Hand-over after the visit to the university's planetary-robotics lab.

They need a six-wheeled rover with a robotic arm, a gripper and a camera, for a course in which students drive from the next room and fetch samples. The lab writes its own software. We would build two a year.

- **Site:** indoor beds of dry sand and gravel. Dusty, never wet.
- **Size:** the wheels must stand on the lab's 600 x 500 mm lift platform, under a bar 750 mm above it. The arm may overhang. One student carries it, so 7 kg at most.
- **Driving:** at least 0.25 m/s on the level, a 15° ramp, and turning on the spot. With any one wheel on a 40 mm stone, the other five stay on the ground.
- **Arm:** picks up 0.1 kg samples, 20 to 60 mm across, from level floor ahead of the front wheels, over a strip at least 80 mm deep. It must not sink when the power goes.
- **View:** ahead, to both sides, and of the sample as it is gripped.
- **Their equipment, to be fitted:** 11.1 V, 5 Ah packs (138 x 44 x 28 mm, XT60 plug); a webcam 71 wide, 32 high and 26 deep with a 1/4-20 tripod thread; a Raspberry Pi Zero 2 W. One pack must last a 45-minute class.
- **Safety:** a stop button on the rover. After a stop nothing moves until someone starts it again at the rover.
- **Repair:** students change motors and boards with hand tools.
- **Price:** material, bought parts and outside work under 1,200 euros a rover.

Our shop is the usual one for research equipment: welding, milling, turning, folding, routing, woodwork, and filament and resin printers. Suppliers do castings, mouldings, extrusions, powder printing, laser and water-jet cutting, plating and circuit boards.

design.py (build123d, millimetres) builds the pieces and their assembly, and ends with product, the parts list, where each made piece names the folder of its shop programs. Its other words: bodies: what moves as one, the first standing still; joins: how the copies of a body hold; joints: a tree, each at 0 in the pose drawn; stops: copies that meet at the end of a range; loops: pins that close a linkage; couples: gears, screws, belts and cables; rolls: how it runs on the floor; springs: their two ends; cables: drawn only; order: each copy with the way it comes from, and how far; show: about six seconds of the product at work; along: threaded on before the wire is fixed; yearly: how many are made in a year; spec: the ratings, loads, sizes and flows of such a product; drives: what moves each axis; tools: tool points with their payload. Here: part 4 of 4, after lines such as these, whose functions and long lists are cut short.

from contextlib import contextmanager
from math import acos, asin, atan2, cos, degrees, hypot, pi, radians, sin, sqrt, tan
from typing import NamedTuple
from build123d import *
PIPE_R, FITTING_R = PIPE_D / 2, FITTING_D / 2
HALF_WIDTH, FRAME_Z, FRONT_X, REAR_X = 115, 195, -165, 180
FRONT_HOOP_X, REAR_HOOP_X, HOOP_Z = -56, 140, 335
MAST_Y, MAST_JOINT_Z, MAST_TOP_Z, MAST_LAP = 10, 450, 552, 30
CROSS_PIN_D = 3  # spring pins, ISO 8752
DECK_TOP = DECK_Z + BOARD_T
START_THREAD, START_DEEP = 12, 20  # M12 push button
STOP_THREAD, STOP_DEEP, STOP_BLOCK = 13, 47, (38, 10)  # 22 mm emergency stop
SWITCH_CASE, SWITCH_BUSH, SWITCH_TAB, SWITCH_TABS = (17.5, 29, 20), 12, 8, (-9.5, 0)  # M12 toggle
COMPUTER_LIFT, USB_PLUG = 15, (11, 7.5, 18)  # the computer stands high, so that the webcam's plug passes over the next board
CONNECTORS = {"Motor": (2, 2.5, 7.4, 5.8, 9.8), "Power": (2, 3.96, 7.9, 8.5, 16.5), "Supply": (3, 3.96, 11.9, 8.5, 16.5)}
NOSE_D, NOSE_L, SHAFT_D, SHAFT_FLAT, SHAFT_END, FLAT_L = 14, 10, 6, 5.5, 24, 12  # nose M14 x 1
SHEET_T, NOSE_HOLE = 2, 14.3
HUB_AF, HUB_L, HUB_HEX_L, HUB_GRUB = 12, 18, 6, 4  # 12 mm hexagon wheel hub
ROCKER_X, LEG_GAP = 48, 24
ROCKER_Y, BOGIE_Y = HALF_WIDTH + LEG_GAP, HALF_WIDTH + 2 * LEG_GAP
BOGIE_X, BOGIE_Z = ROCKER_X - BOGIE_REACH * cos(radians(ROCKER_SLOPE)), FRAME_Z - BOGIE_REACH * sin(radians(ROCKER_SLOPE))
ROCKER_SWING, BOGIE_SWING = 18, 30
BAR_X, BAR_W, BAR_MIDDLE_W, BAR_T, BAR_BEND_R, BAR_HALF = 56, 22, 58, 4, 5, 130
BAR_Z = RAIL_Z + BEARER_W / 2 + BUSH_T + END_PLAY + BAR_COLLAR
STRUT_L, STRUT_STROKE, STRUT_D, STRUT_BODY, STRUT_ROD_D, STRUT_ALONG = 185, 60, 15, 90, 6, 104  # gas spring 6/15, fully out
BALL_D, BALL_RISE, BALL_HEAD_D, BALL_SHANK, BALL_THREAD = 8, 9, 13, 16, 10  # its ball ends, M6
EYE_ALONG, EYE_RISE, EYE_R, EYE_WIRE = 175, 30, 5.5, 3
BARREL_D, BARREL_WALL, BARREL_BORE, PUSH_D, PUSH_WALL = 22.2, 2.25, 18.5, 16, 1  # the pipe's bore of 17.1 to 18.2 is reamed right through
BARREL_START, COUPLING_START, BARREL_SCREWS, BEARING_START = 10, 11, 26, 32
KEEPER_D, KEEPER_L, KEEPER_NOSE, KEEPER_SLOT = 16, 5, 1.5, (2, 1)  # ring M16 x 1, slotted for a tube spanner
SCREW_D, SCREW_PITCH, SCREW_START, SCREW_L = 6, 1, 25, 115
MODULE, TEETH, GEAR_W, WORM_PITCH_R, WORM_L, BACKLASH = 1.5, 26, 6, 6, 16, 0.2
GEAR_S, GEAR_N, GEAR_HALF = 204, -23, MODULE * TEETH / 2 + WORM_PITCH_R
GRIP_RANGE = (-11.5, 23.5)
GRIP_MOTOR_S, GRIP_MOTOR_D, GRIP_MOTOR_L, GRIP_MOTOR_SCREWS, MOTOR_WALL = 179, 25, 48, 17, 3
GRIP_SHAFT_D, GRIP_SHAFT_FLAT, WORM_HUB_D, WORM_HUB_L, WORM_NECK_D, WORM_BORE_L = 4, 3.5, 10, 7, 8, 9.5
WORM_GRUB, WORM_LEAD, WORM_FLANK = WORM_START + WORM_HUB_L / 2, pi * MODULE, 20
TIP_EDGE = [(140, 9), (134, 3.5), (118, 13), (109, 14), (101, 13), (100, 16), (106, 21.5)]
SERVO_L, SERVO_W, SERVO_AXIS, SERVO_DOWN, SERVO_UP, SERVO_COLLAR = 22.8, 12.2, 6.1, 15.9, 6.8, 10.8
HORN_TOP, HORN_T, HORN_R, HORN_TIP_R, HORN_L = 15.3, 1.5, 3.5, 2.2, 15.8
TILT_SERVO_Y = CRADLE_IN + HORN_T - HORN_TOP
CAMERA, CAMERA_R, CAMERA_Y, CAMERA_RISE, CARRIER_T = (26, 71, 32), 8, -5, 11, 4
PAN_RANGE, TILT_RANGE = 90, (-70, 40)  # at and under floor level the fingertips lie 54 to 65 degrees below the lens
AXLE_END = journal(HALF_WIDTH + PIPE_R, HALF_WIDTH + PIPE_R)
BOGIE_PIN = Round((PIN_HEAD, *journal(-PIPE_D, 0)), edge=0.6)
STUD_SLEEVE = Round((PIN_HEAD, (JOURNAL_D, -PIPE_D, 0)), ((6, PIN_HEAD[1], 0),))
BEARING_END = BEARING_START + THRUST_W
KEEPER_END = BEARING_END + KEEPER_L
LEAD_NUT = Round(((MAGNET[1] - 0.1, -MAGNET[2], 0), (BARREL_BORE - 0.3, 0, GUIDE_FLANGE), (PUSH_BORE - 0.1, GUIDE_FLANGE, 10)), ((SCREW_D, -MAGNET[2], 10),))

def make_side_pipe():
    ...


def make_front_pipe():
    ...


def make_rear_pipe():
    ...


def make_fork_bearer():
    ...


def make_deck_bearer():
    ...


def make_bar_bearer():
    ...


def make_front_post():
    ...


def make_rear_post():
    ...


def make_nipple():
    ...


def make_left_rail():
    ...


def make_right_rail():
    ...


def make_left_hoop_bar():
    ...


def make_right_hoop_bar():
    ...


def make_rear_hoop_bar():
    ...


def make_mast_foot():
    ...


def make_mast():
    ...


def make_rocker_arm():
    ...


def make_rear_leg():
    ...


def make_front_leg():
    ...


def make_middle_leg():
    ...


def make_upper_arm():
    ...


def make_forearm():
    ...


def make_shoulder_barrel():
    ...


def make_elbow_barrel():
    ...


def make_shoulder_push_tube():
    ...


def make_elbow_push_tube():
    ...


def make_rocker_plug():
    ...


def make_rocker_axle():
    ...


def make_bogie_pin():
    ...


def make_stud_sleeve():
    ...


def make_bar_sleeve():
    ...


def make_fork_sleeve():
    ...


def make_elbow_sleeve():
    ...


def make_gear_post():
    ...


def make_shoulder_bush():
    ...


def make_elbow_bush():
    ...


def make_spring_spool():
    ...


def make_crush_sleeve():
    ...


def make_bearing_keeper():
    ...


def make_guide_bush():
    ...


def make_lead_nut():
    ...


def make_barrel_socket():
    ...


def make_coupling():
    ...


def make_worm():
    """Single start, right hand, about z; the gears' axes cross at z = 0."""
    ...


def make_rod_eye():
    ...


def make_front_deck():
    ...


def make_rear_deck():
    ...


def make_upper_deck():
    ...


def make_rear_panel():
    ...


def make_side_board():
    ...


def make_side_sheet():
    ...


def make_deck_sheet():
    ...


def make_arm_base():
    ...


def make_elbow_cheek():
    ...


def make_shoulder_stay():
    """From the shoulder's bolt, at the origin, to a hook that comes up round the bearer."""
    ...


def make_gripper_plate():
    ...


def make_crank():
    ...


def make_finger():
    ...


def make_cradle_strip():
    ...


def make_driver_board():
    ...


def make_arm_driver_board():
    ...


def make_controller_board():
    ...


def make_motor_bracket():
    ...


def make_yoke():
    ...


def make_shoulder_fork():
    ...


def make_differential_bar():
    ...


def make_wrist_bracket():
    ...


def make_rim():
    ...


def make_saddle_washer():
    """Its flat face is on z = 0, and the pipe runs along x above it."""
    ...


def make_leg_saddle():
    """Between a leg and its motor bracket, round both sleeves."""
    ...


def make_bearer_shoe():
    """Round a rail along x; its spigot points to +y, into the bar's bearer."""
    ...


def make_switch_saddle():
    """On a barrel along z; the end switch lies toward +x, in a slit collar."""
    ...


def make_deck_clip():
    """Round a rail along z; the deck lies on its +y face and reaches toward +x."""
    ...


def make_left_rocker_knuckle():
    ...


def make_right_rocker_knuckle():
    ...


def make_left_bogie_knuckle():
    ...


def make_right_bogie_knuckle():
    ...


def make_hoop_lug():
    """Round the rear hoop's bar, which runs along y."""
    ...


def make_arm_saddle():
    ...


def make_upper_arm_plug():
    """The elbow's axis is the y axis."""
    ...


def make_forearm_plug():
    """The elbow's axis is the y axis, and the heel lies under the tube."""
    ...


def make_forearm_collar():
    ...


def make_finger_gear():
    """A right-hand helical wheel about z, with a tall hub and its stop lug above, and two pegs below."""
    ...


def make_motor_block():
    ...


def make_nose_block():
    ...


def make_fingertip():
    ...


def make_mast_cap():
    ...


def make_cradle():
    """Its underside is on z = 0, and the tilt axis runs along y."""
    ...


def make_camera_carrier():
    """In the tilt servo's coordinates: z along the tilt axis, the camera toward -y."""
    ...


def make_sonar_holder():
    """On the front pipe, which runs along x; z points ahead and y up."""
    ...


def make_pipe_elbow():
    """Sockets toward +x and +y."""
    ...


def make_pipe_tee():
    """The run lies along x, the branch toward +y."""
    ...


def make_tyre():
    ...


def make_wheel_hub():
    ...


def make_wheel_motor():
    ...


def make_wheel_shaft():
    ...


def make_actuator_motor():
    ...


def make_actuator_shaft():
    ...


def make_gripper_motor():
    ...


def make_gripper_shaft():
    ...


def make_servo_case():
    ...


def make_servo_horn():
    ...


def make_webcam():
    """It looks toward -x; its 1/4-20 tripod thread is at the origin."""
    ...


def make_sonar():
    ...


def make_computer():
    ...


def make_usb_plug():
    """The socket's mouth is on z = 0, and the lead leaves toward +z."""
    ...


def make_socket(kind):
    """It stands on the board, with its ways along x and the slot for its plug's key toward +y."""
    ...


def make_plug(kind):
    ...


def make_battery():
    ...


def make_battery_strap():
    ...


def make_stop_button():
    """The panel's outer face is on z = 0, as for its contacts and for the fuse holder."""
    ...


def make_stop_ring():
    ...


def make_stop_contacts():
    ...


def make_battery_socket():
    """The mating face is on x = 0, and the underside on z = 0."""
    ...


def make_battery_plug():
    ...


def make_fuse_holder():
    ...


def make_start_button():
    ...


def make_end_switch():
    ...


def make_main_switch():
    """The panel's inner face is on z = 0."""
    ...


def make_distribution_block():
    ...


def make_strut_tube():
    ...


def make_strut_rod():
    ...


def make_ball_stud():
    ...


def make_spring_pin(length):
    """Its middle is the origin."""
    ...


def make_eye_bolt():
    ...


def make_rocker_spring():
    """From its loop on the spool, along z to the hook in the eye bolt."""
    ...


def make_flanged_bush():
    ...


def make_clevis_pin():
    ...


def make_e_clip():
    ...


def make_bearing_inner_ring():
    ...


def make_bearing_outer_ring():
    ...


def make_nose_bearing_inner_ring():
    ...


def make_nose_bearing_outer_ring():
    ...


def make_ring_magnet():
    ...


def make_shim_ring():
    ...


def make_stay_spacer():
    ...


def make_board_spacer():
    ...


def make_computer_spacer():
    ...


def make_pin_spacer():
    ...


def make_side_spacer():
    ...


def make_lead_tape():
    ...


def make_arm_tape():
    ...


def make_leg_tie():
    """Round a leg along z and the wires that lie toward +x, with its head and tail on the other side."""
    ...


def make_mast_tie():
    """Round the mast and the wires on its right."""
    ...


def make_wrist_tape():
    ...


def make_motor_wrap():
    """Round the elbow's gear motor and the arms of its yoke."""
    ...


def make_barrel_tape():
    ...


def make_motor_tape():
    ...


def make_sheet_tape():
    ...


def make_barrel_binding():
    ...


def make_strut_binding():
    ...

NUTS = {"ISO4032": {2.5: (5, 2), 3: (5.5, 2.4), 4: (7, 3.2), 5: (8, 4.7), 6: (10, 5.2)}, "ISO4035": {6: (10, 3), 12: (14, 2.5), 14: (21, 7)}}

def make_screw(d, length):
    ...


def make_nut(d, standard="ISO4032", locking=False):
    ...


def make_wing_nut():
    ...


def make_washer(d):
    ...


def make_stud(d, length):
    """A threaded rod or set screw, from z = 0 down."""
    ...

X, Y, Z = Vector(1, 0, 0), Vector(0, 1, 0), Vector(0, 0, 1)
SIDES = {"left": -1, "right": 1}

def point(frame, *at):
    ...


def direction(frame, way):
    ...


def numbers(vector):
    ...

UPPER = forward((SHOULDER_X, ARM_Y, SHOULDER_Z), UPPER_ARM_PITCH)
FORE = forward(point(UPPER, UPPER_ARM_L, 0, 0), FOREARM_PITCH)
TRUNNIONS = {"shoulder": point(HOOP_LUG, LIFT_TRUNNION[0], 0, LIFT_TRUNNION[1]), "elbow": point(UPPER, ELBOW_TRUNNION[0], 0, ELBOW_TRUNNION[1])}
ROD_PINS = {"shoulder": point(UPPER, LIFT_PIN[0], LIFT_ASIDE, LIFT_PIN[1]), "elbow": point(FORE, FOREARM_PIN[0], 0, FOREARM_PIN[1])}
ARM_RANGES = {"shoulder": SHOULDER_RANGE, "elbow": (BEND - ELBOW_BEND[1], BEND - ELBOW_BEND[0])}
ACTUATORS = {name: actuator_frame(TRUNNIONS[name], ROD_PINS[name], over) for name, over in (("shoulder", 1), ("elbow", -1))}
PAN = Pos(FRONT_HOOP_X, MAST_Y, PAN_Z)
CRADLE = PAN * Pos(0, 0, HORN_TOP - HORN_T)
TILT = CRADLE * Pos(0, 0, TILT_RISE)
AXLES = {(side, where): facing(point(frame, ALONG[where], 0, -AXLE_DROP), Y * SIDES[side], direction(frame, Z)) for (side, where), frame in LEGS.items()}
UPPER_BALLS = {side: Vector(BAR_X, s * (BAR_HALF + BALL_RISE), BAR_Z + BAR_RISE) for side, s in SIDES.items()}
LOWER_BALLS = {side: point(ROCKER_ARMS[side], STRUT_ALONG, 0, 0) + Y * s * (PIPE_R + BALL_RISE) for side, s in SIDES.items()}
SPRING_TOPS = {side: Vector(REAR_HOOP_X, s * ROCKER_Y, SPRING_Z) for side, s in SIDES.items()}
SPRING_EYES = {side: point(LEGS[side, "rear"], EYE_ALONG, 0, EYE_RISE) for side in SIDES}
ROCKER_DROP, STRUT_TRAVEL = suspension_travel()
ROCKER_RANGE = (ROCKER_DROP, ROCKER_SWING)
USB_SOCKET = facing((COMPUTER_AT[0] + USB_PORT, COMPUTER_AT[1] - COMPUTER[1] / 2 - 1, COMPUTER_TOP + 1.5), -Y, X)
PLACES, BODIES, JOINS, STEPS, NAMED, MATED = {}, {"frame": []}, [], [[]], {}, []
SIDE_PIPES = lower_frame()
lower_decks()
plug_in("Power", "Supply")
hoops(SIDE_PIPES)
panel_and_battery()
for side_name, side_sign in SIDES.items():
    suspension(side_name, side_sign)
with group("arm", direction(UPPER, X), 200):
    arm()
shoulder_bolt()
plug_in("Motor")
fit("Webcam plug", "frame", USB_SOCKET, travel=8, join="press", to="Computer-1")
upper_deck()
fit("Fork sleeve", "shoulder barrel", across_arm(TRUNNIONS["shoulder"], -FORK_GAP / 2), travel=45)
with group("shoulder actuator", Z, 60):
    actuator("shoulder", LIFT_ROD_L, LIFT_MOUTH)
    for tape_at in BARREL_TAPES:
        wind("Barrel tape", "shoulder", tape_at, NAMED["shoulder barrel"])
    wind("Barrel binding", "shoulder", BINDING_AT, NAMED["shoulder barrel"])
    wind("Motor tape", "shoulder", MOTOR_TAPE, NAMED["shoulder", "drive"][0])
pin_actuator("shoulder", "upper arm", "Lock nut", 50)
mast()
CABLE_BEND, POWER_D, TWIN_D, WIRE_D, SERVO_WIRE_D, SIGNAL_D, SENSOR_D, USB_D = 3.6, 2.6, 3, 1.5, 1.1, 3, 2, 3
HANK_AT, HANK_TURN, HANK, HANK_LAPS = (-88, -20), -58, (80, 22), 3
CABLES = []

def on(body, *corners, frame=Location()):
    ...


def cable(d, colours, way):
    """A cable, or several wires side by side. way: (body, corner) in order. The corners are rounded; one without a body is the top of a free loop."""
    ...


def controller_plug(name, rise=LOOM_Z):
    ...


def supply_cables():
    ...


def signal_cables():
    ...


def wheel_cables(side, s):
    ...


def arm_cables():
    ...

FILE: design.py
def mast_cables():
    beside = lambda x, z: (FRONT_HOOP_X + x, MAST_Y + PIPE_R + 3, z)
    hanging = lambda x, z: on("frame", beside(x, MAST_JOINT_Z + 8), beside(x, MAST_JOINT_Z - 20), (FRONT_HOOP_X + 20 + x, 70, z))
    off_cradle = lambda x: on("cradle", (x + 24, 34, -10), frame=CRADLE) + on(None, (x / 3, 54, -62), frame=CRADLE)
    outlet = 4 - SERVO_DOWN
    cable(SERVO_WIRE_D, "brown red orange", on("frame", (-SERVO_AXIS, 0, outlet), (-19, 0, outlet), (-17, 12, -30), (3, 27, -60), frame=PAN) + hanging(4, 360) + controller_plug("pan", 300))
    under = [(x, TILT_SERVO_Y + outlet, z) for x, z in ((-SERVO_AXIS, 0), (-11.42, 0), (-11.42, -11), (8, -11))]
    cable(SERVO_WIRE_D, "brown red orange", on("camera", *under, frame=TILT) + on(None, (90, 14, -14), frame=TILT)
          + off_cradle(0) + hanging(0, 356) + controller_plug("tilt", 296))
    back, lens = CAMERA[0] / 2 - 1, CAMERA_RISE + CAMERA[2] / 2
    turns = [(1, -1), (1, 1), (-1, 1), (-1, -1)] * HANK_LAPS + [(1, -1)]
    hank = [(i * HANK[0] / 2, j * HANK[1] / 2, DECK_TOP + USB_D * (0.4 + (len(turns) - step) / 4)) for step, (i, j) in enumerate(turns)]
    cable(USB_D, "black", on("camera", (back, CAMERA_Y, lens), (back + 10, CAMERA_Y, lens), frame=TILT) + on(None, (130, 16, 6), frame=TILT) + off_cradle(12)
          + on("frame", beside(-4, MAST_JOINT_Z + 8), beside(-4, MAST_JOINT_Z - 20), (FRONT_HOOP_X - 18, 60, 350), (-114, 38, 248), (-122, 10, 226))
          + on("frame", *hank, frame=Pos(*HANK_AT) * Rot(0, 0, HANK_TURN))
          + on("frame", (-62, -86, DECK_TOP + 0.6 * USB_D), (-16, -84, 216), (40, -54, 244), (94, -44, 244))
          + on("frame", (0, 0, USB_PLUG[2] + 12), (0, 0, USB_PLUG[2]), frame=USB_SOCKET))


supply_cables()
signal_cables()
for side_name, side_sign in SIDES.items():
    wheel_cables(side_name, side_sign)
arm_cables()
mast_cables()


def made(material, finish, *names, **more):
    return {name: {"folder": name.lower().replace(" ", "_"), "material": material, "finish": finish, **more} for name in names}


def bought(sold_as, material, finish, grams, *threads, **more):
    return {"bought": sold_as, "material": material, "finish": finish, "grams": grams, **({"threads": list(threads)} if threads else {}), **more}


def thread(d, pitch, start, end, male=False, x=0):
    return {"male": male, "d": d, "pitch": pitch, "from": [x, 0, start], "to": [x, 0, end]}


def hinge(name, on, moves, at, axis, span=None, kind="hinge", **more):
    return {"name": name, "type": kind, "on": on, "moves": moves, "at": numbers(at), "axis": numbers(axis), **({"range": list(span)} if span else {}), **more}


def at_rest(but):
    """The suspension has three freedoms; each one's range holds with the other two as drawn."""
    return {joint: 0 for joint in ("left rocker", "left strut stroke", "right strut stroke") if joint != but}


def drive(joint, rated, peak, speed):
    return {"joint": joint, "by": NAMED[joint, "drive"], "rated": rated, "peak": peak, "speed": speed}


WHEEL_MOTOR = "gear motor 37 mm, centre shaft, nose M14x1, 12 V, 60 rpm, 0.5 N m, 1 A stalled"
ACTUATOR_MOTOR = "gear motor 37 mm, centre shaft, nose M14x1, 12 V, 600 rpm, 0.06 N m, 1 A stalled, Hall encoder"
GRIPPER_MOTOR = "gear motor 25 mm, 12 V, 45 rpm, 0.2 N m at 0.2 A, 0.6 A stalled, Hall encoder"
STOP_BUTTON = "emergency stop 22 mm with 30 mm head, twist release, 1 NC, 10 A"
SERVO = "hobby servo micro 9 g, 5 V, plastic gears, 0.15 N m"
GAS_SPRING = f"gas spring {STRUT_ROD_D}/{STRUT_D}, stroke {STRUT_STROKE}, length {STRUT_L}, 50 N, oil damped, with ball sockets and M6 studs"
NOSE_BEARING = "flanged ball bearing F686ZZ, 6 x 13 x 5"
NOSE_THREAD = thread(NOSE_D, 1, 0, NOSE_L, True)
WHEELS = [f"{side} {where} wheel" for side, where in AXLES]
SCREW_FINISHES = {"Screw M3x14": "stainless steel", "Screw M3x30": "blackened steel", "Screw M4x35": "brass"}

product = {
    "name": "Six-wheeled sample rover with arm",
    "yearly": 2,
    "pieces": {
        **made("PVC", "white plastic", "Side pipe", "Front pipe", "Rear pipe", "Fork bearer", "Deck bearer", "Front post", "Rear post", "Nipple",
               "Left rail", "Right rail", "Left hoop bar", "Right hoop bar", "Rear hoop bar", "Mast foot", "Mast", "Guide bush", "Rocker plug"),
        **made("PVC", "#ece8d8 plastic", "Shoulder barrel", "Elbow barrel"),
        **made("PVC", "#14161c plastic", "Rocker arm", "Rear leg", "Front leg", "Middle leg"),
        **made("stainless steel 304", "stainless steel", "Upper arm", "Forearm", "Shoulder push tube", "Elbow push tube", "Shoulder fork", "Shoulder stay", "Elbow cheek", "Wrist bracket"),
        **made("stainless steel 303", "stainless steel", "Fork sleeve", "Elbow sleeve", "Gear post", "Rod eye"),
        **made("aluminium 6061-T6", "aluminium", "Rocker axle", threads=[thread(6, 1, way * AXLE_END[-1][1], way * AXLE_END[-1][2], True) for way in (-1, 1)]),
        **made("aluminium 6061-T6", "aluminium", "Bogie pin", threads=[thread(6, 1, *BOGIE_PIN.outside[-1][1:], True)]),
        **made("aluminium 6061-T6", "aluminium", "Stud sleeve", threads=[thread(6, 1, *STUD_SLEEVE.inside[0][1:])]),
        **made("stainless steel 303", "stainless steel", "Worm",
               threads=[{"male": False, "d": 3, "pitch": 0.5, "from": [0, WORM_HUB_D / 2, WORM_GRUB], "to": [0, GRIP_SHAFT_D / 2, WORM_GRUB]}]),
        **made("galvanised steel DX51D", "zinc steel", "Yoke"),
        **made("aluminium 5052-H32", "aluminium", "Differential bar", "Motor bracket"),
        **made("aluminium 6061-T6", "aluminium", "Spring spool", "Crush sleeve"),
        **made("aluminium 6063-T6", "aluminium", "Bar bearer"),
        **made("aluminium 6061-T6", "aluminium", "Barrel socket", threads=[thread(NOSE_D, 1, SHEET_T, NOSE_L + 1), thread(KEEPER_D, 1, KEEPER_END, BEARING_END),
               *({"male": False, "d": 3, "pitch": 0.5, "from": [s * BARREL_BORE / 2, 0, BARREL_SCREWS], "to": [s * (NOSE_D / 2 - 1), 0, BARREL_SCREWS]} for s in SIDES.values())]),
        **made("brass C360", "brass", "Bearing keeper", threads=[thread(KEEPER_D, 1, KEEPER_NOSE, KEEPER_L, True)]),
        **made("brass C360", "brass", "Lead nut", threads=[thread(SCREW_D, SCREW_PITCH, *LEAD_NUT.inside[0][1:])]),
        **made("brass C360", "brass", "Bar sleeve", "Coupling"),
        **made("acetal (POM)", "white plastic", "Shoulder bush", "Elbow bush"),
        **made("phenolic laminate", "#c47a4c plastic", "Front deck", "Rear deck", "Upper deck", "Rear panel", "Side board"),
        **made("phenolic laminate", "#dba58c plastic", "Finger", "Cradle strip"),
        **made("card", "#dde2f0 card", "Deck sheet", "Side sheet"),
        **made("acrylic", "#7c2230 plastic", "Arm base"),
        **made("acrylic", "#8fa6c6 plastic", "Gripper plate", "Crank"),
        **made("ABS", "white plastic", "Rim", "Fingertip", "Saddle washer", "Leg saddle"),
        **made("PETG", "white plastic", "Deck clip"),
        **made("PA12", "white plastic", "Mast cap", "Cradle", "Sonar holder", "Bearer shoe", "Forearm plug", "Switch saddle"),
        **made("PA12", "#14161c plastic", "Left rocker knuckle", "Right rocker knuckle", "Left bogie knuckle", "Right bogie knuckle", "Hoop lug", "Arm saddle",
               "Upper arm plug", "Motor block", "Nose block", "Camera carrier"),
        **made("PA12", "#2f8fd0 plastic", "Forearm collar"),
        **made("PA12", "#f2d00c plastic", "Finger gear"),
        **made("FR4", "red plastic", "Driver board", "Arm driver board"),
        **made("FR4", "blue plastic", "Controller board"),
        "Pipe elbow": bought("PVC socket elbow 20 mm, 90 degrees", "PVC", "white plastic", 12),
        "Pipe tee": bought("PVC socket tee 20 mm", "PVC", "white plastic", 17),
        "Tyre": bought("robot tyre 100 x 35, chevron tread", "rubber", "#24262c rubber", 58),
        "Wheel motor": bought(WHEEL_MOTOR, "steel", "#bcc4c8 paint", 118, NOSE_THREAD),
        "Wheel shaft": bought(WHEEL_MOTOR, "steel", "steel", 5.2),
        "Wheel hub": bought("hexagon wheel hub 12 mm, bore 6, 18 long", "brass", "brass", 12, thread(4, 0.7, HUB_L, HUB_L - HUB_HEX_L),
                            {"male": False, "d": 3, "pitch": 0.5, "from": [0, (HUB_AF - 0.5) / 2, HUB_GRUB], "to": [0, SHAFT_D / 2, HUB_GRUB]}),
        "Actuator motor": bought(ACTUATOR_MOTOR, "steel", "#bcc4c8 paint", 122, NOSE_THREAD),
        "Actuator shaft": bought(ACTUATOR_MOTOR, "steel", "steel", 5.2),
        "Gripper motor": bought(GRIPPER_MOTOR, "steel", "#24262c paint", 74, *(thread(3, 0.5, 0, -5, x=s * GRIP_MOTOR_SCREWS / 2) for s in SIDES.values())),
        "Gripper shaft": bought(GRIPPER_MOTOR, "steel", "steel", 1.1),
        "Servo case": bought(SERVO, "ABS", "#1c6fd0 plastic", 8.3),
        "Servo horn": bought(SERVO, "acetal (POM)", "white plastic", 0.7, thread(2, 0.4, HORN_TOP, HORN_TOP - 6)),
        "Webcam": bought("USB webcam 720p, 5 V 0.25 A, tripod thread 1/4-20", "ABS", "#1c1a1c plastic", 45, thread(6.35, 1.27, 0, 7)),
        "Tripod screw": bought("tripod screw 1/4-20 x 3/8", "steel", "zinc steel", 4, thread(6.35, 1.27, 0, -9.5, True)),
        "Sonar": bought("ultrasonic ranging module HC-SR04, 5 V", "FR4", "#a4bfd8 paint", 9),
        "Computer": bought("single-board computer Raspberry Pi Zero 2 W, 5 V 0.6 A", "FR4", "green plastic", 12),
        "Battery": bought("lithium polymer pack 3S, 11.1 V 5 Ah, 20 A, with protection board, thermistor and leads", "lithium polymer", "black plastic", 370),
        "Battery strap": bought("hook-and-loop strap 16 x 200", "fabric", "black fabric", 3),
        **{name: bought("battery connector pair XT60, 30 A", "PA6", "#f09a1c plastic", 3.5) for name in ("Battery socket", "Battery plug")},
        "Stop button": bought(STOP_BUTTON, "PA6", "red plastic", 23, thread(22, 1.5, 0, -STOP_THREAD, True)),
        "Stop ring": bought(STOP_BUTTON, "PA6", "grey plastic", 2.5, thread(22, 1.5, 0, 6)),
        "Stop contacts": bought(STOP_BUTTON, "PA6", "grey plastic", 17),
        "Fuse holder": bought("panel fuse holder 5 x 20, 10 A, with fuse T 8 A", "bakelite", "black plastic", 6, thread(12, 1, 0, -12, True)),
        "Main switch": bought("toggle switch with M12 bush, on-off, 10 A", "bakelite", "black plastic", 20, thread(12, 1, 0, SWITCH_BUSH, True)),
        "Distribution block": bought("terminal block, 2 poles of 4 ways, 20 A", "PA6", "#7cc8b8 plastic", 14),
        "Panel nut M12": bought("panel nut M12x1, 14 across flats", "brass", "chrome", 1.2, thread(12, 1, 0, NUTS["ISO4035"][12][1])),
        "Start button": bought("push button with M12 bush, 1 NO, 2 A", "PA6", "green plastic", 4, thread(12, 1, 0, -START_THREAD, True)),
        "End switch": bought("reed switch, 10 mm capsule in a 5 x 17 case, normally closed, opens at 3.5 to 4.5 mT, with twin lead", "PA6", "black plastic", 0.8),
        "Ring magnet": bought("neodymium ring magnet 15 x 9 x 3, N40, magnetised along its axis", "steel", "chrome", 2.5),
        **{f"{kind} {half}": bought(f"JST {series} {ways}-way {sold}, {amps} A", "PA6", "white plastic", 0.25 * ways)
           for (kind, (ways, *_)), (series, amps) in zip(CONNECTORS.items(), (("XH", 3), ("VH", 10), ("VH", 10)))
           for half, sold in (("socket", "board header with tinned pins"), ("plug", "crimp plug"))},
        "Webcam plug": bought("micro-USB B plug, wired as host, on the webcam's lead", "PVC", "black plastic", 2),
        "Strut tube": bought(GAS_SPRING, "steel", "#c8ccd0 paint", 53),
        "Strut rod": bought(GAS_SPRING, "steel", "chrome", 27),
        "Ball stud": bought(GAS_SPRING, "steel", "zinc steel", 6, thread(6, 1, 0, -BALL_THREAD, True)),
        **{f"Spring pin {CROSS_PIN_D}x{length}": bought(f"slotted spring pin ISO 8752, {CROSS_PIN_D} x {length}", "spring steel", "blackened steel", 0.035 * length) for length in (20, 24)},
        "Nose bearing outer ring": bought(NOSE_BEARING, "steel", "steel", 2.1),
        "Nose bearing inner ring": bought(NOSE_BEARING, "steel", "steel", 0.9),
        "Eye bolt": bought("eye bolt M4x40", "steel", "zinc steel", 6, thread(4, 0.7, -EYE_R - 4, -EYE_RISE - PIPE_R - 6, True)),
        "Rocker spring": bought("extension spring 11 x 1.1, one long hook, 0.4 N/mm, free length 102", "spring steel", "blackened steel", 9),
        "Flanged bush": bought("flanged plain bush 10 x 12 x 10, flange 18, plastic", "PA6", "dark grey plastic", 0.65),
        "Shim ring": bought("shim ring 10 x 16 x 1, steel, DIN 988", "steel", "steel", 0.96),
        "Stay spacer": bought("spacer sleeve 10 x 5.3 x 5, aluminium", "aluminium", "aluminium", 0.75),
        "Clevis pin": bought("clevis pin 5 x 19, grooved for an E-clip", "steel", "zinc steel", 4),
        "Board spacer": bought("spacer sleeve 6 x 3.2 x 6, nylon", "PA6", "white plastic", 0.2),
        "Computer spacer": bought("spacer sleeve 5 x 2.7 x 15, nylon", "PA6", "white plastic", 0.25),
        "Pin spacer": bought("spacer sleeve 6 x 3.2 x 5, nylon", "PA6", "#3fb8b0 plastic", 0.15),
        "Side spacer": bought("spacer sleeve 8 x 4.3 x 35, nylon", "PA6", "white plastic", 1.4),
        **{name: bought("insulating tape 12 mm, wound round tube and leads", "PVC", "#24262c plastic", 0.3) for name in ("Lead tape", "Arm tape")},
        "Sheet tape": bought("PVC packing tape 24 mm", "PVC", "#8a4a28 plastic", 0.1),
        "Motor tape": bought("insulating tape 19 mm", "PVC", "#14161c plastic", 0.7),
        **{name: bought("copper wire 0.8, soft", "copper", "copper", grams) for name, grams in (("Barrel binding", 1), ("Strut binding", 0.45))},
        **{name: bought("insulating tape 12 mm", "PVC", "#24262c plastic", 0.3) for name in ("Wrist tape", "Barrel tape")},
        "Leg tie": bought("cable tie 2.5 x 100, drawn up and trimmed", "PA6", "#14161c plastic", 0.25),
        "Mast tie": bought("cable tie 2.5 wide, drawn up and trimmed", "PA6", "white plastic", 0.3),
        "Motor wrap": bought("insulating tape 19 mm, wound round motor and yoke", "PVC", "#14161c plastic", 4),
        "Large washer M4": bought("large washer ISO 7093 M4", "steel", "brass", 0.8),
        "Large washer M6": bought("large washer ISO 7093 M6", "steel", "zinc steel", 2.8),
        "Bearing outer ring": {"bought": "BEARING 696"},
        "Bearing inner ring": {"bought": "BEARING 696"},
        "E-clip": {"bought": "DIN6799 4"},
        "Lead screw": {"bought": f"ROD M6x{SCREW_L}"},
        "Set screw M3x3": {"bought": "ISO4026 M3x3"},
        **{f"Tapping screw 2x{length}": bought(f"thread-forming screw for plastics 2 x {length}", "steel", "zinc steel", 0.25, thread(2, -0.8, 0, -length, True)) for length in (6, 8)},
        "Nose nut M14": {"bought": "ISO4035 M14x1"},
        "Screw M2x6": {"bought": "ISO7045 M2x6"},
        **{name: {"bought": f"{standard} {name.split()[-1]}", "finish": SCREW_FINISHES.get(name, "zinc steel")} for name in PLACES
           for kind, standard in (("Screw", "ISO7380"), ("Nut", "ISO4032"), ("Lock nut", "ISO10511"), ("Thin nut", "ISO4035"), ("Wing nut", "DIN315"))
           if name.startswith(kind + " M") and name != "Screw M2x6"},
        **{f"Screw M{d}x{length}": bought(f"long machine screw M{d}x{length}, fully threaded", "steel", "zinc steel", grams, thread(d, pitch, 0, -length, True))
           for d, pitch, length, grams in ((4, 0.7, 70, 6.5), (5, 0.8, 70, 10.5), (5, 0.8, 100, 14.5))},
    },
    "bodies": BODIES,
    # "glue" is solvent cement between PVC pieces, the tape's own adhesive, and epoxy elsewhere.
    # Set screws, plain nuts, lead screws, keepers, ball studs and screws in tapped metal go in with thread locker, which is kept off the plastics.
    "joins": JOINS,
    "joints": [
        hinge("left rocker", "frame", "left rocker", (ROCKER_X, -ROCKER_Y, FRAME_Z), Y, ROCKER_RANGE, lifted=True, after=at_rest("left rocker")),
        hinge("right rocker", "frame", "right rocker", (ROCKER_X, ROCKER_Y, FRAME_Z), Y),
        hinge("differential", "frame", "bar", (BAR_X, 0, BAR_Z), Z),
        # Standing, a strut bears 10 to 20 N, and its gas keeps it fully out. A bump that asks over 50 N of it pushes it in, damped, at most until a rocker meets its stop.
        *(joint for side in SIDES for down in [(LOWER_BALLS[side] - UPPER_BALLS[side]).normalized()] for joint in (
            hinge(f"{side} strut", "bar", f"{side} strut", UPPER_BALLS[side], down, kind="ball"),
            hinge(f"{side} strut stroke", f"{side} strut", f"{side} strut rod", LOWER_BALLS[side], -down, (0, STRUT_TRAVEL[side]), "slide",
                  lifted=True, holds_by=NAMED[f"{side} strut"], after=at_rest(f"{side} strut stroke")))),
        *(hinge(f"{side} bogie", f"{side} rocker", f"{side} bogie", (BOGIE_X, s * BOGIE_Y, BOGIE_Z), Y, (-BOGIE_SWING, BOGIE_SWING), lifted=True) for side, s in SIDES.items()),
        *(hinge(name, f"{side} {'rocker' if where == 'rear' else 'bogie'}", name, axle.position, -Y) for name, ((side, where), axle) in zip(WHEELS, AXLES.items())),
        hinge("shoulder", "frame", "upper arm", UPPER.position, Y, ARM_RANGES["shoulder"]),
        hinge("elbow", "upper arm", "forearm", FORE.position, Y, ARM_RANGES["elbow"]),
        *(joint for name, on in (("shoulder", "frame"), ("elbow", "upper arm")) for frame in [ACTUATORS[name]] for joint in (
            hinge(f"{name} trunnion", on, f"{name} barrel", TRUNNIONS[name], Y),
            hinge(f"{name} stroke", f"{name} barrel", f"{name} rod", ROD_PINS[name], direction(frame, X), kind="slide"),
            hinge(f"{name} screw", f"{name} barrel", f"{name} screw", frame.position, direction(frame, X)))),
        hinge("grip", "forearm", "worm", point(FORE, GEAR_S, 0, GEAR_N), direction(FORE, -X), [TEETH * angle for angle in GRIP_RANGE]),
        *(hinge(f"{side} finger", "forearm", f"{side} finger", point(FORE, GEAR_S, -s * GEAR_HALF, GEAR_N), direction(FORE, -Z * s)) for side, s in SIDES.items()),
        hinge("pan", "frame", "cradle", PAN.position, Z, (-PAN_RANGE, PAN_RANGE)),
        hinge("tilt", "cradle", "camera", TILT.position, Y, TILT_RANGE),
    ],
    "stops": [
        *({"joint": "left rocker", "at": at, "between": [NAMED[f"{side} rocker"], SIDE_PIPES[side]]} for side, at in zip(("right", "left"), ROCKER_RANGE)),
        *({"joint": f"{side} bogie", "at": way * BOGIE_SWING, "between": [NAMED[f"{side} bogie"], NAMED[side, "arm"]]} for side in SIDES for way in (-1, 1)),
        *({"joint": f"{side} strut stroke", "at": STRUT_TRAVEL[side], "between": [NAMED["right rocker"], SIDE_PIPES["right"]]} for side in SIDES),
        {"joint": "grip", "at": TEETH * GRIP_RANGE[1], "between": [NAMED["left finger"], "Nose block-1"]},
    ],
    "loops": [
        *({"between": [f"{side} strut rod", f"{side} rocker"], "type": "ball", "at": numbers(LOWER_BALLS[side]), "axis": [0, 1, 0]} for side in SIDES),
        *({"between": [f"{name} rod", link], "at": numbers(ROD_PINS[name]), "axis": [0, 1, 0]} for name, link in (("shoulder", "upper arm"), ("elbow", "forearm"))),
    ],
    "couples": [
        *({"follows": f"{name} screw", "drive": f"{name} stroke", "ratio": -360 / SCREW_PITCH, "between": [NAMED[f"{name} screw"], NAMED[f"{name} rod"]]} for name in ACTUATORS),
        *({"follows": f"{side} finger", "drive": "grip", "ratio": 1 / TEETH, "between": [NAMED[f"{side} finger"], "Worm-1"]} for side in SIDES),
    ],
    "springs": [{"copy": NAMED[side, "spring"], "from": ["frame", numbers(SPRING_TOPS[side])], "to": [f"{side} rocker", numbers(SPRING_EYES[side])]} for side in SIDES],
    "rolls": {"along": [-1, 0, 0], "wheels": [[name, NAMED[name, "tyre"]] for name in WHEELS]},
    # The drivers limit the front and rear wheels' motors to 0.58 A, the middle wheels' to 0.4 A, the elbow's to 0.37 A and the gripper's to 0.2 A.
    # A trimmer sets the shoulder's limit, near 0.33 A, so that its run-in actuator stalls at 80 N on a spring balance. Each actuator's motor takes 0.06 A of its limit to run free
    # With its greased thread's friction of 0.12 to 0.10 the shoulder's actuator then gives 75 to 85 N, and the elbow's 86 to 99 N; the screws hold the load unpowered.
    # At 85 N a pinch between upper arm and front hoop stays under 140 N. The Nano backs an actuator off as soon as its encoder shows it blocked.
    # The lever is 67 to 114 mm at the shoulder and 38 to 107 mm at the elbow; the ratings are those of the least force and the shortest lever, the speeds those under load.
    # The worm turns 26 times for the fingers' once: 0.2 N m presses each fingertip with 4.9 N. The encoder tells when they have gripped, and the motor then holds at a third of that current.
    # On command, after each start, the elbow straightens to its end switch, the shoulder sinks to its own and the fingers open to their stop, which gives the encoders their zero.
    "drives": [*(drive(name, *((0.4, 0.4) if "middle" in name else (0.5, 0.59)), 360) for name in WHEELS), drive("shoulder", 4.9, 4.9, 5), drive("elbow", 3.2, 3.2, 5),
               drive("grip", 0.2, 0.2, 270), drive("pan", 0.05, 0.15, 300), drive("tilt", 0.05, 0.15, 300)],
    "tools": [{"on": NAMED["left finger", "tip"], "at": numbers(point(FORE, GEAR_S + TIP_EDGE[1][0], 0, GEAR_N)), "payload_kg": 0.1}],

    # Rails
    #   Battery, 11.1 V (12.6 V charged), 5.4 A at most: pack - XT60 - fuse T 8 A - main switch, on AWG 16 wire; its minus goes to the controller board's supply plug.
    #   Drives, battery voltage, 4.7 A with all motors stalled: main switch - stop button - relay on the controller board - distribution block - three driver boards, on twin AWG 18.
    #     The relay holds itself. The stop button drops it, and only the start button, with the stop released, pulls it in again. The Nano measures this rail.
    #     A watchdog in the coil's return drops it too, and mutes the bridges, 0.2 s after the Nano's last heartbeat or when the logic rail fails.
    #     The Nano gives a beat only after a fresh command from the computer and a good write to the chip that commands the bridges. While this rail is dead it writes zeros.
    #   Servos, 5 V, 2 A for 1.4 A at most: a converter on the drives' rail.
    #   The chip that commands the bridges, 5 V, 0.1 A for 0.01 A: a regulator between stop button and relay. A stop wipes every standing command, and the chip answers before the start.
    #   Logic, 5 V, 2 A for 1 A: a converter behind the main switch, for Nano, computer, webcam, encoders and sonar.
    # Loads
    #   Wheel motors, 0.58 A at front and rear, 0.4 A in the middle: the outer and the centre bridges of the left and of the right driver board, by a plug and a red and a black AWG 22 wire along the legs.
    #   Gripper, elbow and shoulder motors, 0.2, 0.37 and 0.33 A: bridges 1, 2 and 3 of the arm driver board, by a plug and two wires each.
    #   Shoulder, elbow and gripper encoders, pan and tilt servos, sonar, start button: each by its own lead to its keyed header on the controller board.
    #   End switches, normally closed, two on each actuator: by a twin lead each to the controller board, where an open one blocks that direction of its bridge and tells the Nano.
    #     Their two headers are JST PH, which no other plug of the rover fits. The other 4-way headers are Molex KK, all with 5 V on pin 1, ground on pin 2 and signals on 3 and 4.
    #   Driver inputs: three 7-core leads from the controller board. Computer: 5 V, ground and the two serial lines from it. Webcam: USB to the computer.
    "cables": CABLES,
    "order": STEPS[0],
    "show": [
        {"move": {"roll": 250, "pan": 45, "grip": 8 * TEETH, "shoulder": -4, "elbow": -5}, "seconds": 1.5},
        {"move": {"shoulder": -10, "elbow": -11.5, "pan": 0, "tilt": -58}, "seconds": 1.5},
        {"move": {"grip": -7 * TEETH}, "seconds": 1.5},
        {"move": {"roll": 0, "shoulder": 2.5, "elbow": 1, "pan": -45, "tilt": 0}, "seconds": 2.5},
    ],
    "spec": {"grams": 6300, "volts": 12},
}

if __name__ == "__main__":
    def copies(piece, shape):
        return [place * shape for place in PLACES[piece]]

    assembly = Compound(children=[
        *copies("Side pipe", make_side_pipe()),  # Side pipe
        *copies("Front pipe", make_front_pipe()),  # Front pipe
        *copies("Rear pipe", make_rear_pipe()),  # Rear pipe
        *copies("Fork bearer", make_fork_bearer()),  # Fork bearer
        *copies("Deck bearer", make_deck_bearer()),  # Deck bearer
        *copies("Rocker axle", make_rocker_axle()),  # Rocker axle
        *copies("Sonar holder", make_sonar_holder()),  # Sonar holder
        *copies("Saddle washer", make_saddle_washer()),  # Saddle washer
        *copies("Front deck", make_front_deck()),  # Front deck
        *copies("Controller board", make_controller_board()),  # Controller board
        *copies("Rear deck", make_rear_deck()),  # Rear deck
        *copies("Driver board", make_driver_board()),  # Driver board
        *copies("Arm driver board", make_arm_driver_board()),  # Arm driver board
        *copies("Arm base", make_arm_base()),  # Arm base
        *copies("Shoulder fork", make_shoulder_fork()),  # Shoulder fork
        *copies("Left rail", make_left_rail()),  # Left rail
        *copies("Front post", make_front_post()),  # Front post
        *copies("Nipple", make_nipple()),  # Nipple
        *copies("Rear post", make_rear_post()),  # Rear post
        *copies("Left hoop bar", make_left_hoop_bar()),  # Left hoop bar
        *copies("Right hoop bar", make_right_hoop_bar()),  # Right hoop bar
        *copies("Rear hoop bar", make_rear_hoop_bar()),  # Rear hoop bar
        *copies("Hoop lug", make_hoop_lug()),  # Hoop lug
        *copies("Bar bearer", make_bar_bearer()),  # Bar bearer
        *copies("Bearer shoe", make_bearer_shoe()),  # Bearer shoe
        *copies("Right rail", make_right_rail()),  # Right rail
        *copies("Bar sleeve", make_bar_sleeve()),  # Bar sleeve
        *copies("Differential bar", make_differential_bar()),  # Differential bar
        *copies("Rear panel", make_rear_panel()),  # Rear panel
        *copies("Left rocker knuckle", make_left_rocker_knuckle()),  # Left rocker knuckle
        *copies("Rocker arm", make_rocker_arm()),  # Rocker arm
        *copies("Rocker plug", make_rocker_plug()),  # Rocker plug
        *copies("Rear leg", make_rear_leg()),  # Rear leg
        *copies("Motor bracket", make_motor_bracket()),  # Motor bracket
        *copies("Rim", make_rim()),  # Rim
        *copies("Bogie pin", make_bogie_pin()),  # Bogie pin
        *copies("Stud sleeve", make_stud_sleeve()),  # Stud sleeve
        *copies("Left bogie knuckle", make_left_bogie_knuckle()),  # Left bogie knuckle
        *copies("Front leg", make_front_leg()),  # Front leg
        *copies("Middle leg", make_middle_leg()),  # Middle leg
        *copies("Crush sleeve", make_crush_sleeve()),  # Crush sleeve
        *copies("Leg saddle", make_leg_saddle()),  # Leg saddle
        *copies("Spring spool", make_spring_spool()),  # Spring spool
        *copies("Right rocker knuckle", make_right_rocker_knuckle()),  # Right rocker knuckle
        *copies("Right bogie knuckle", make_right_bogie_knuckle()),  # Right bogie knuckle
        *copies("Upper arm", make_upper_arm()),  # Upper arm
        *copies("Arm saddle", make_arm_saddle()),  # Arm saddle
        *copies("Upper arm plug", make_upper_arm_plug()),  # Upper arm plug
        *copies("Shoulder bush", make_shoulder_bush()),  # Shoulder bush
        *copies("Fork sleeve", make_fork_sleeve()),  # Fork sleeve
        *copies("Elbow cheek", make_elbow_cheek()),  # Elbow cheek
        *copies("Forearm", make_forearm()),  # Forearm
        *copies("Forearm plug", make_forearm_plug()),  # Forearm plug
        *copies("Forearm collar", make_forearm_collar()),  # Forearm collar
        *copies("Elbow bush", make_elbow_bush()),  # Elbow bush
        *copies("Elbow sleeve", make_elbow_sleeve()),  # Elbow sleeve
        *copies("Motor block", make_motor_block()),  # Motor block
        *copies("Worm", make_worm()),  # Worm
        *copies("Nose block", make_nose_block()),  # Nose block
        *copies("Gripper plate", make_gripper_plate()),  # Gripper plate
        *copies("Finger gear", make_finger_gear()),  # Finger gear
        *copies("Crank", make_crank()),  # Crank
        *copies("Finger", make_finger()),  # Finger
        *copies("Fingertip", make_fingertip()),  # Fingertip
        *copies("Gear post", make_gear_post()),  # Gear post
        *copies("Wrist bracket", make_wrist_bracket()),  # Wrist bracket
        *copies("Yoke", make_yoke()),  # Yoke
        *copies("Barrel socket", make_barrel_socket()),  # Barrel socket
        *copies("Coupling", make_coupling()),  # Coupling
        *copies("Bearing keeper", make_bearing_keeper()),  # Bearing keeper
        *copies("Elbow barrel", make_elbow_barrel()),  # Elbow barrel
        *copies("Elbow push tube", make_elbow_push_tube()),  # Elbow push tube
        *copies("Lead nut", make_lead_nut()),  # Lead nut
        *copies("Rod eye", make_rod_eye()),  # Rod eye
        *copies("Guide bush", make_guide_bush()),  # Guide bush
        *copies("Switch saddle", make_switch_saddle()),  # Switch saddle
        *copies("Shoulder stay", make_shoulder_stay()),  # Shoulder stay
        *copies("Side board", make_side_board()),  # Side board
        *copies("Side sheet", make_side_sheet()),  # Side sheet
        *copies("Upper deck", make_upper_deck()),  # Upper deck
        *copies("Deck sheet", make_deck_sheet()),  # Deck sheet
        *copies("Deck clip", make_deck_clip()),  # Deck clip
        *copies("Shoulder barrel", make_shoulder_barrel()),  # Shoulder barrel
        *copies("Shoulder push tube", make_shoulder_push_tube()),  # Shoulder push tube
        *copies("Mast foot", make_mast_foot()),  # Mast foot
        *copies("Mast", make_mast()),  # Mast
        *copies("Mast cap", make_mast_cap()),  # Mast cap
        *copies("Cradle", make_cradle()),  # Cradle
        *copies("Cradle strip", make_cradle_strip()),  # Cradle strip
        *copies("Camera carrier", make_camera_carrier()),  # Camera carrier
        *copies("Pipe elbow", make_pipe_elbow()),  # Pipe elbow
        *copies("Sonar", make_sonar()),  # Sonar
        *copies("Tapping screw 2x6", make_screw(2, 6)),  # Tapping screw 2x6
        *copies("Board spacer", make_board_spacer()),  # Board spacer
        *copies("Screw M3x16", make_screw(3, 16)),  # Screw M3x16
        *copies("Lock nut M3", make_nut(3, locking=True)),  # Lock nut M3
        *copies("Computer", make_computer()),  # Computer
        *copies("Computer spacer", make_computer_spacer()),  # Computer spacer
        *copies("Screw M2.5x25", make_screw(2.5, 25)),  # Screw M2.5x25
        *copies("Motor socket", make_socket("Motor")),  # Motor socket
        *copies("Motor plug", make_plug("Motor")),  # Motor plug
        *copies("Power socket", make_socket("Power")),  # Power socket
        *copies("Power plug", make_plug("Power")),  # Power plug
        *copies("Supply socket", make_socket("Supply")),  # Supply socket
        *copies("Supply plug", make_plug("Supply")),  # Supply plug
        *copies("Webcam plug", make_usb_plug()),  # Webcam plug
        *copies("Nut M2.5", make_nut(2.5)),  # Nut M2.5
        *copies("Large washer M4", make_washer(4)),  # Large washer M4
        *copies("Screw M4x35", make_screw(4, 35)),  # Screw M4x35
        *copies("Lock nut M4", make_nut(4, locking=True)),  # Lock nut M4
        *copies("Screw M4x40", make_screw(4, 40)),  # Screw M4x40
        *copies("Pipe tee", make_pipe_tee()),  # Pipe tee
        *copies("Screw M4x30", make_screw(4, 30)),  # Screw M4x30
        *copies("Large washer M6", make_washer(6)),  # Large washer M6
        *copies("Screw M6x40", make_screw(6, 40)),  # Screw M6x40
        *copies("Lock nut M6", make_nut(6, locking=True)),  # Lock nut M6
        *copies("Stop button", make_stop_button()),  # Stop button
        *copies("Stop ring", make_stop_ring()),  # Stop ring
        *copies("Stop contacts", make_stop_contacts()),  # Stop contacts
        *copies("Fuse holder", make_fuse_holder()),  # Fuse holder
        *copies("Panel nut M12", make_nut(12, "ISO4035")),  # Panel nut M12
        *copies("Main switch", make_main_switch()),  # Main switch
        *copies("Start button", make_start_button()),  # Start button
        *copies("Distribution block", make_distribution_block()),  # Distribution block
        *copies("Screw M3x12", make_screw(3, 12)),  # Screw M3x12
        *copies("Battery", make_battery()),  # Battery
        *copies("Battery strap", make_battery_strap()),  # Battery strap
        *copies("Battery socket", make_battery_socket()),  # Battery socket
        *copies("Battery plug", make_battery_plug()),  # Battery plug
        *copies("Shim ring", make_shim_ring()),  # Shim ring
        *copies("Flanged bush", make_flanged_bush()),  # Flanged bush
        *copies("Lead tape", make_lead_tape()),  # Lead tape
        *copies("Leg tie", make_leg_tie()),  # Leg tie
        *copies("Wheel motor", make_wheel_motor()),  # Wheel motor
        *copies("Wheel shaft", make_wheel_shaft()),  # Wheel shaft
        *copies("Nose nut M14", make_nut(14, "ISO4035")),  # Nose nut M14
        *copies("Wheel hub", make_wheel_hub()),  # Wheel hub
        *copies("Set screw M3x3", make_stud(3, 3)),  # Set screw M3x3
        *copies("Tyre", make_tyre()),  # Tyre
        *copies("Screw M4x10", make_screw(4, 10)),  # Screw M4x10
        *copies("Nut M4", make_nut(4)),  # Nut M4
        *copies("Eye bolt", make_eye_bolt()),  # Eye bolt
        *copies("Strut tube", make_strut_tube()),  # Strut tube
        *copies("Strut rod", make_strut_rod()),  # Strut rod
        *copies("Ball stud", make_ball_stud()),  # Ball stud
        *copies("Strut binding", make_strut_binding()),  # Strut binding
        *copies("Nut M6", make_nut(6)),  # Nut M6
        *copies("Spring pin 3x20", make_spring_pin(20)),  # Spring pin 3x20
        *copies("Spring pin 3x24", make_spring_pin(24)),  # Spring pin 3x24
        *copies("Thin nut M6", make_nut(6, "ISO4035")),  # Thin nut M6
        *copies("Rocker spring", make_rocker_spring()),  # Rocker spring
        *copies("Screw M5x45", make_screw(5, 45)),  # Screw M5x45
        *copies("Lock nut M5", make_nut(5, locking=True)),  # Lock nut M5
        *copies("Screw M5x40", make_screw(5, 40)),  # Screw M5x40
        *copies("Screw M5x70", make_screw(5, 70)),  # Screw M5x70
        *copies("Gripper motor", make_gripper_motor()),  # Gripper motor
        *copies("Gripper shaft", make_gripper_shaft()),  # Gripper shaft
        *copies("Nose bearing outer ring", make_nose_bearing_outer_ring()),  # Nose bearing outer ring
        *copies("Nose bearing inner ring", make_nose_bearing_inner_ring()),  # Nose bearing inner ring
        *copies("Screw M3x5", make_screw(3, 5)),  # Screw M3x5
        *copies("Screw M3x6", make_screw(3, 6)),  # Screw M3x6
        *copies("Screw M3x25", make_screw(3, 25)),  # Screw M3x25
        *copies("Screw M3x30", make_screw(3, 30)),  # Screw M3x30
        *copies("Screw M3x35", make_screw(3, 35)),  # Screw M3x35
        *copies("Nut M5", make_nut(5)),  # Nut M5
        *copies("Screw M5x100", make_screw(5, 100)),  # Screw M5x100
        *copies("Arm tape", make_arm_tape()),  # Arm tape
        *copies("Wrist tape", make_wrist_tape()),  # Wrist tape
        *copies("Actuator motor", make_actuator_motor()),  # Actuator motor
        *copies("Actuator shaft", make_actuator_shaft()),  # Actuator shaft
        *copies("Lead screw", make_stud(SCREW_D, SCREW_L)),  # Lead screw
        *copies("Bearing outer ring", make_bearing_outer_ring()),  # Bearing outer ring
        *copies("Bearing inner ring", make_bearing_inner_ring()),  # Bearing inner ring
        *copies("Ring magnet", make_ring_magnet()),  # Ring magnet
        *copies("End switch", make_end_switch()),  # End switch
        *copies("Screw M3x14", make_screw(3, 14)),  # Screw M3x14
        *copies("Motor wrap", make_motor_wrap()),  # Motor wrap
        *copies("Screw M5x55", make_screw(5, 55)),  # Screw M5x55
        *copies("Wing nut M5", make_wing_nut()),  # Wing nut M5
        *copies("Clevis pin", make_clevis_pin()),  # Clevis pin
        *copies("E-clip", make_e_clip()),  # E-clip
        *copies("Stay spacer", make_stay_spacer()),  # Stay spacer
        *copies("Side spacer", make_side_spacer()),  # Side spacer
        *copies("Sheet tape", make_sheet_tape()),  # Sheet tape
        *copies("Screw M4x70", make_screw(4, 70)),  # Screw M4x70
        *copies("Barrel tape", make_barrel_tape()),  # Barrel tape
        *copies("Barrel binding", make_barrel_binding()),  # Barrel binding
        *copies("Motor tape", make_motor_tape()),  # Motor tape
        *copies("Screw M5x50", make_screw(5, 50)),  # Screw M5x50
        *copies("Mast tie", make_mast_tie()),  # Mast tie
        *copies("Servo case", make_servo_case()),  # Servo case
        *copies("Servo horn", make_servo_horn()),  # Servo horn
        *copies("Tapping screw 2x8", make_screw(2, 8)),  # Tapping screw 2x8
        *copies("Screw M2x6", make_screw(2, 6)),  # Screw M2x6
        *copies("Nut M3", make_nut(3)),  # Nut M3
        *copies("Pin spacer", make_pin_spacer()),  # Pin spacer
        *copies("Webcam", make_webcam()),  # Webcam
        *copies("Tripod screw", make_screw(6.35, 9.5)),  # Tripod screw
    ])
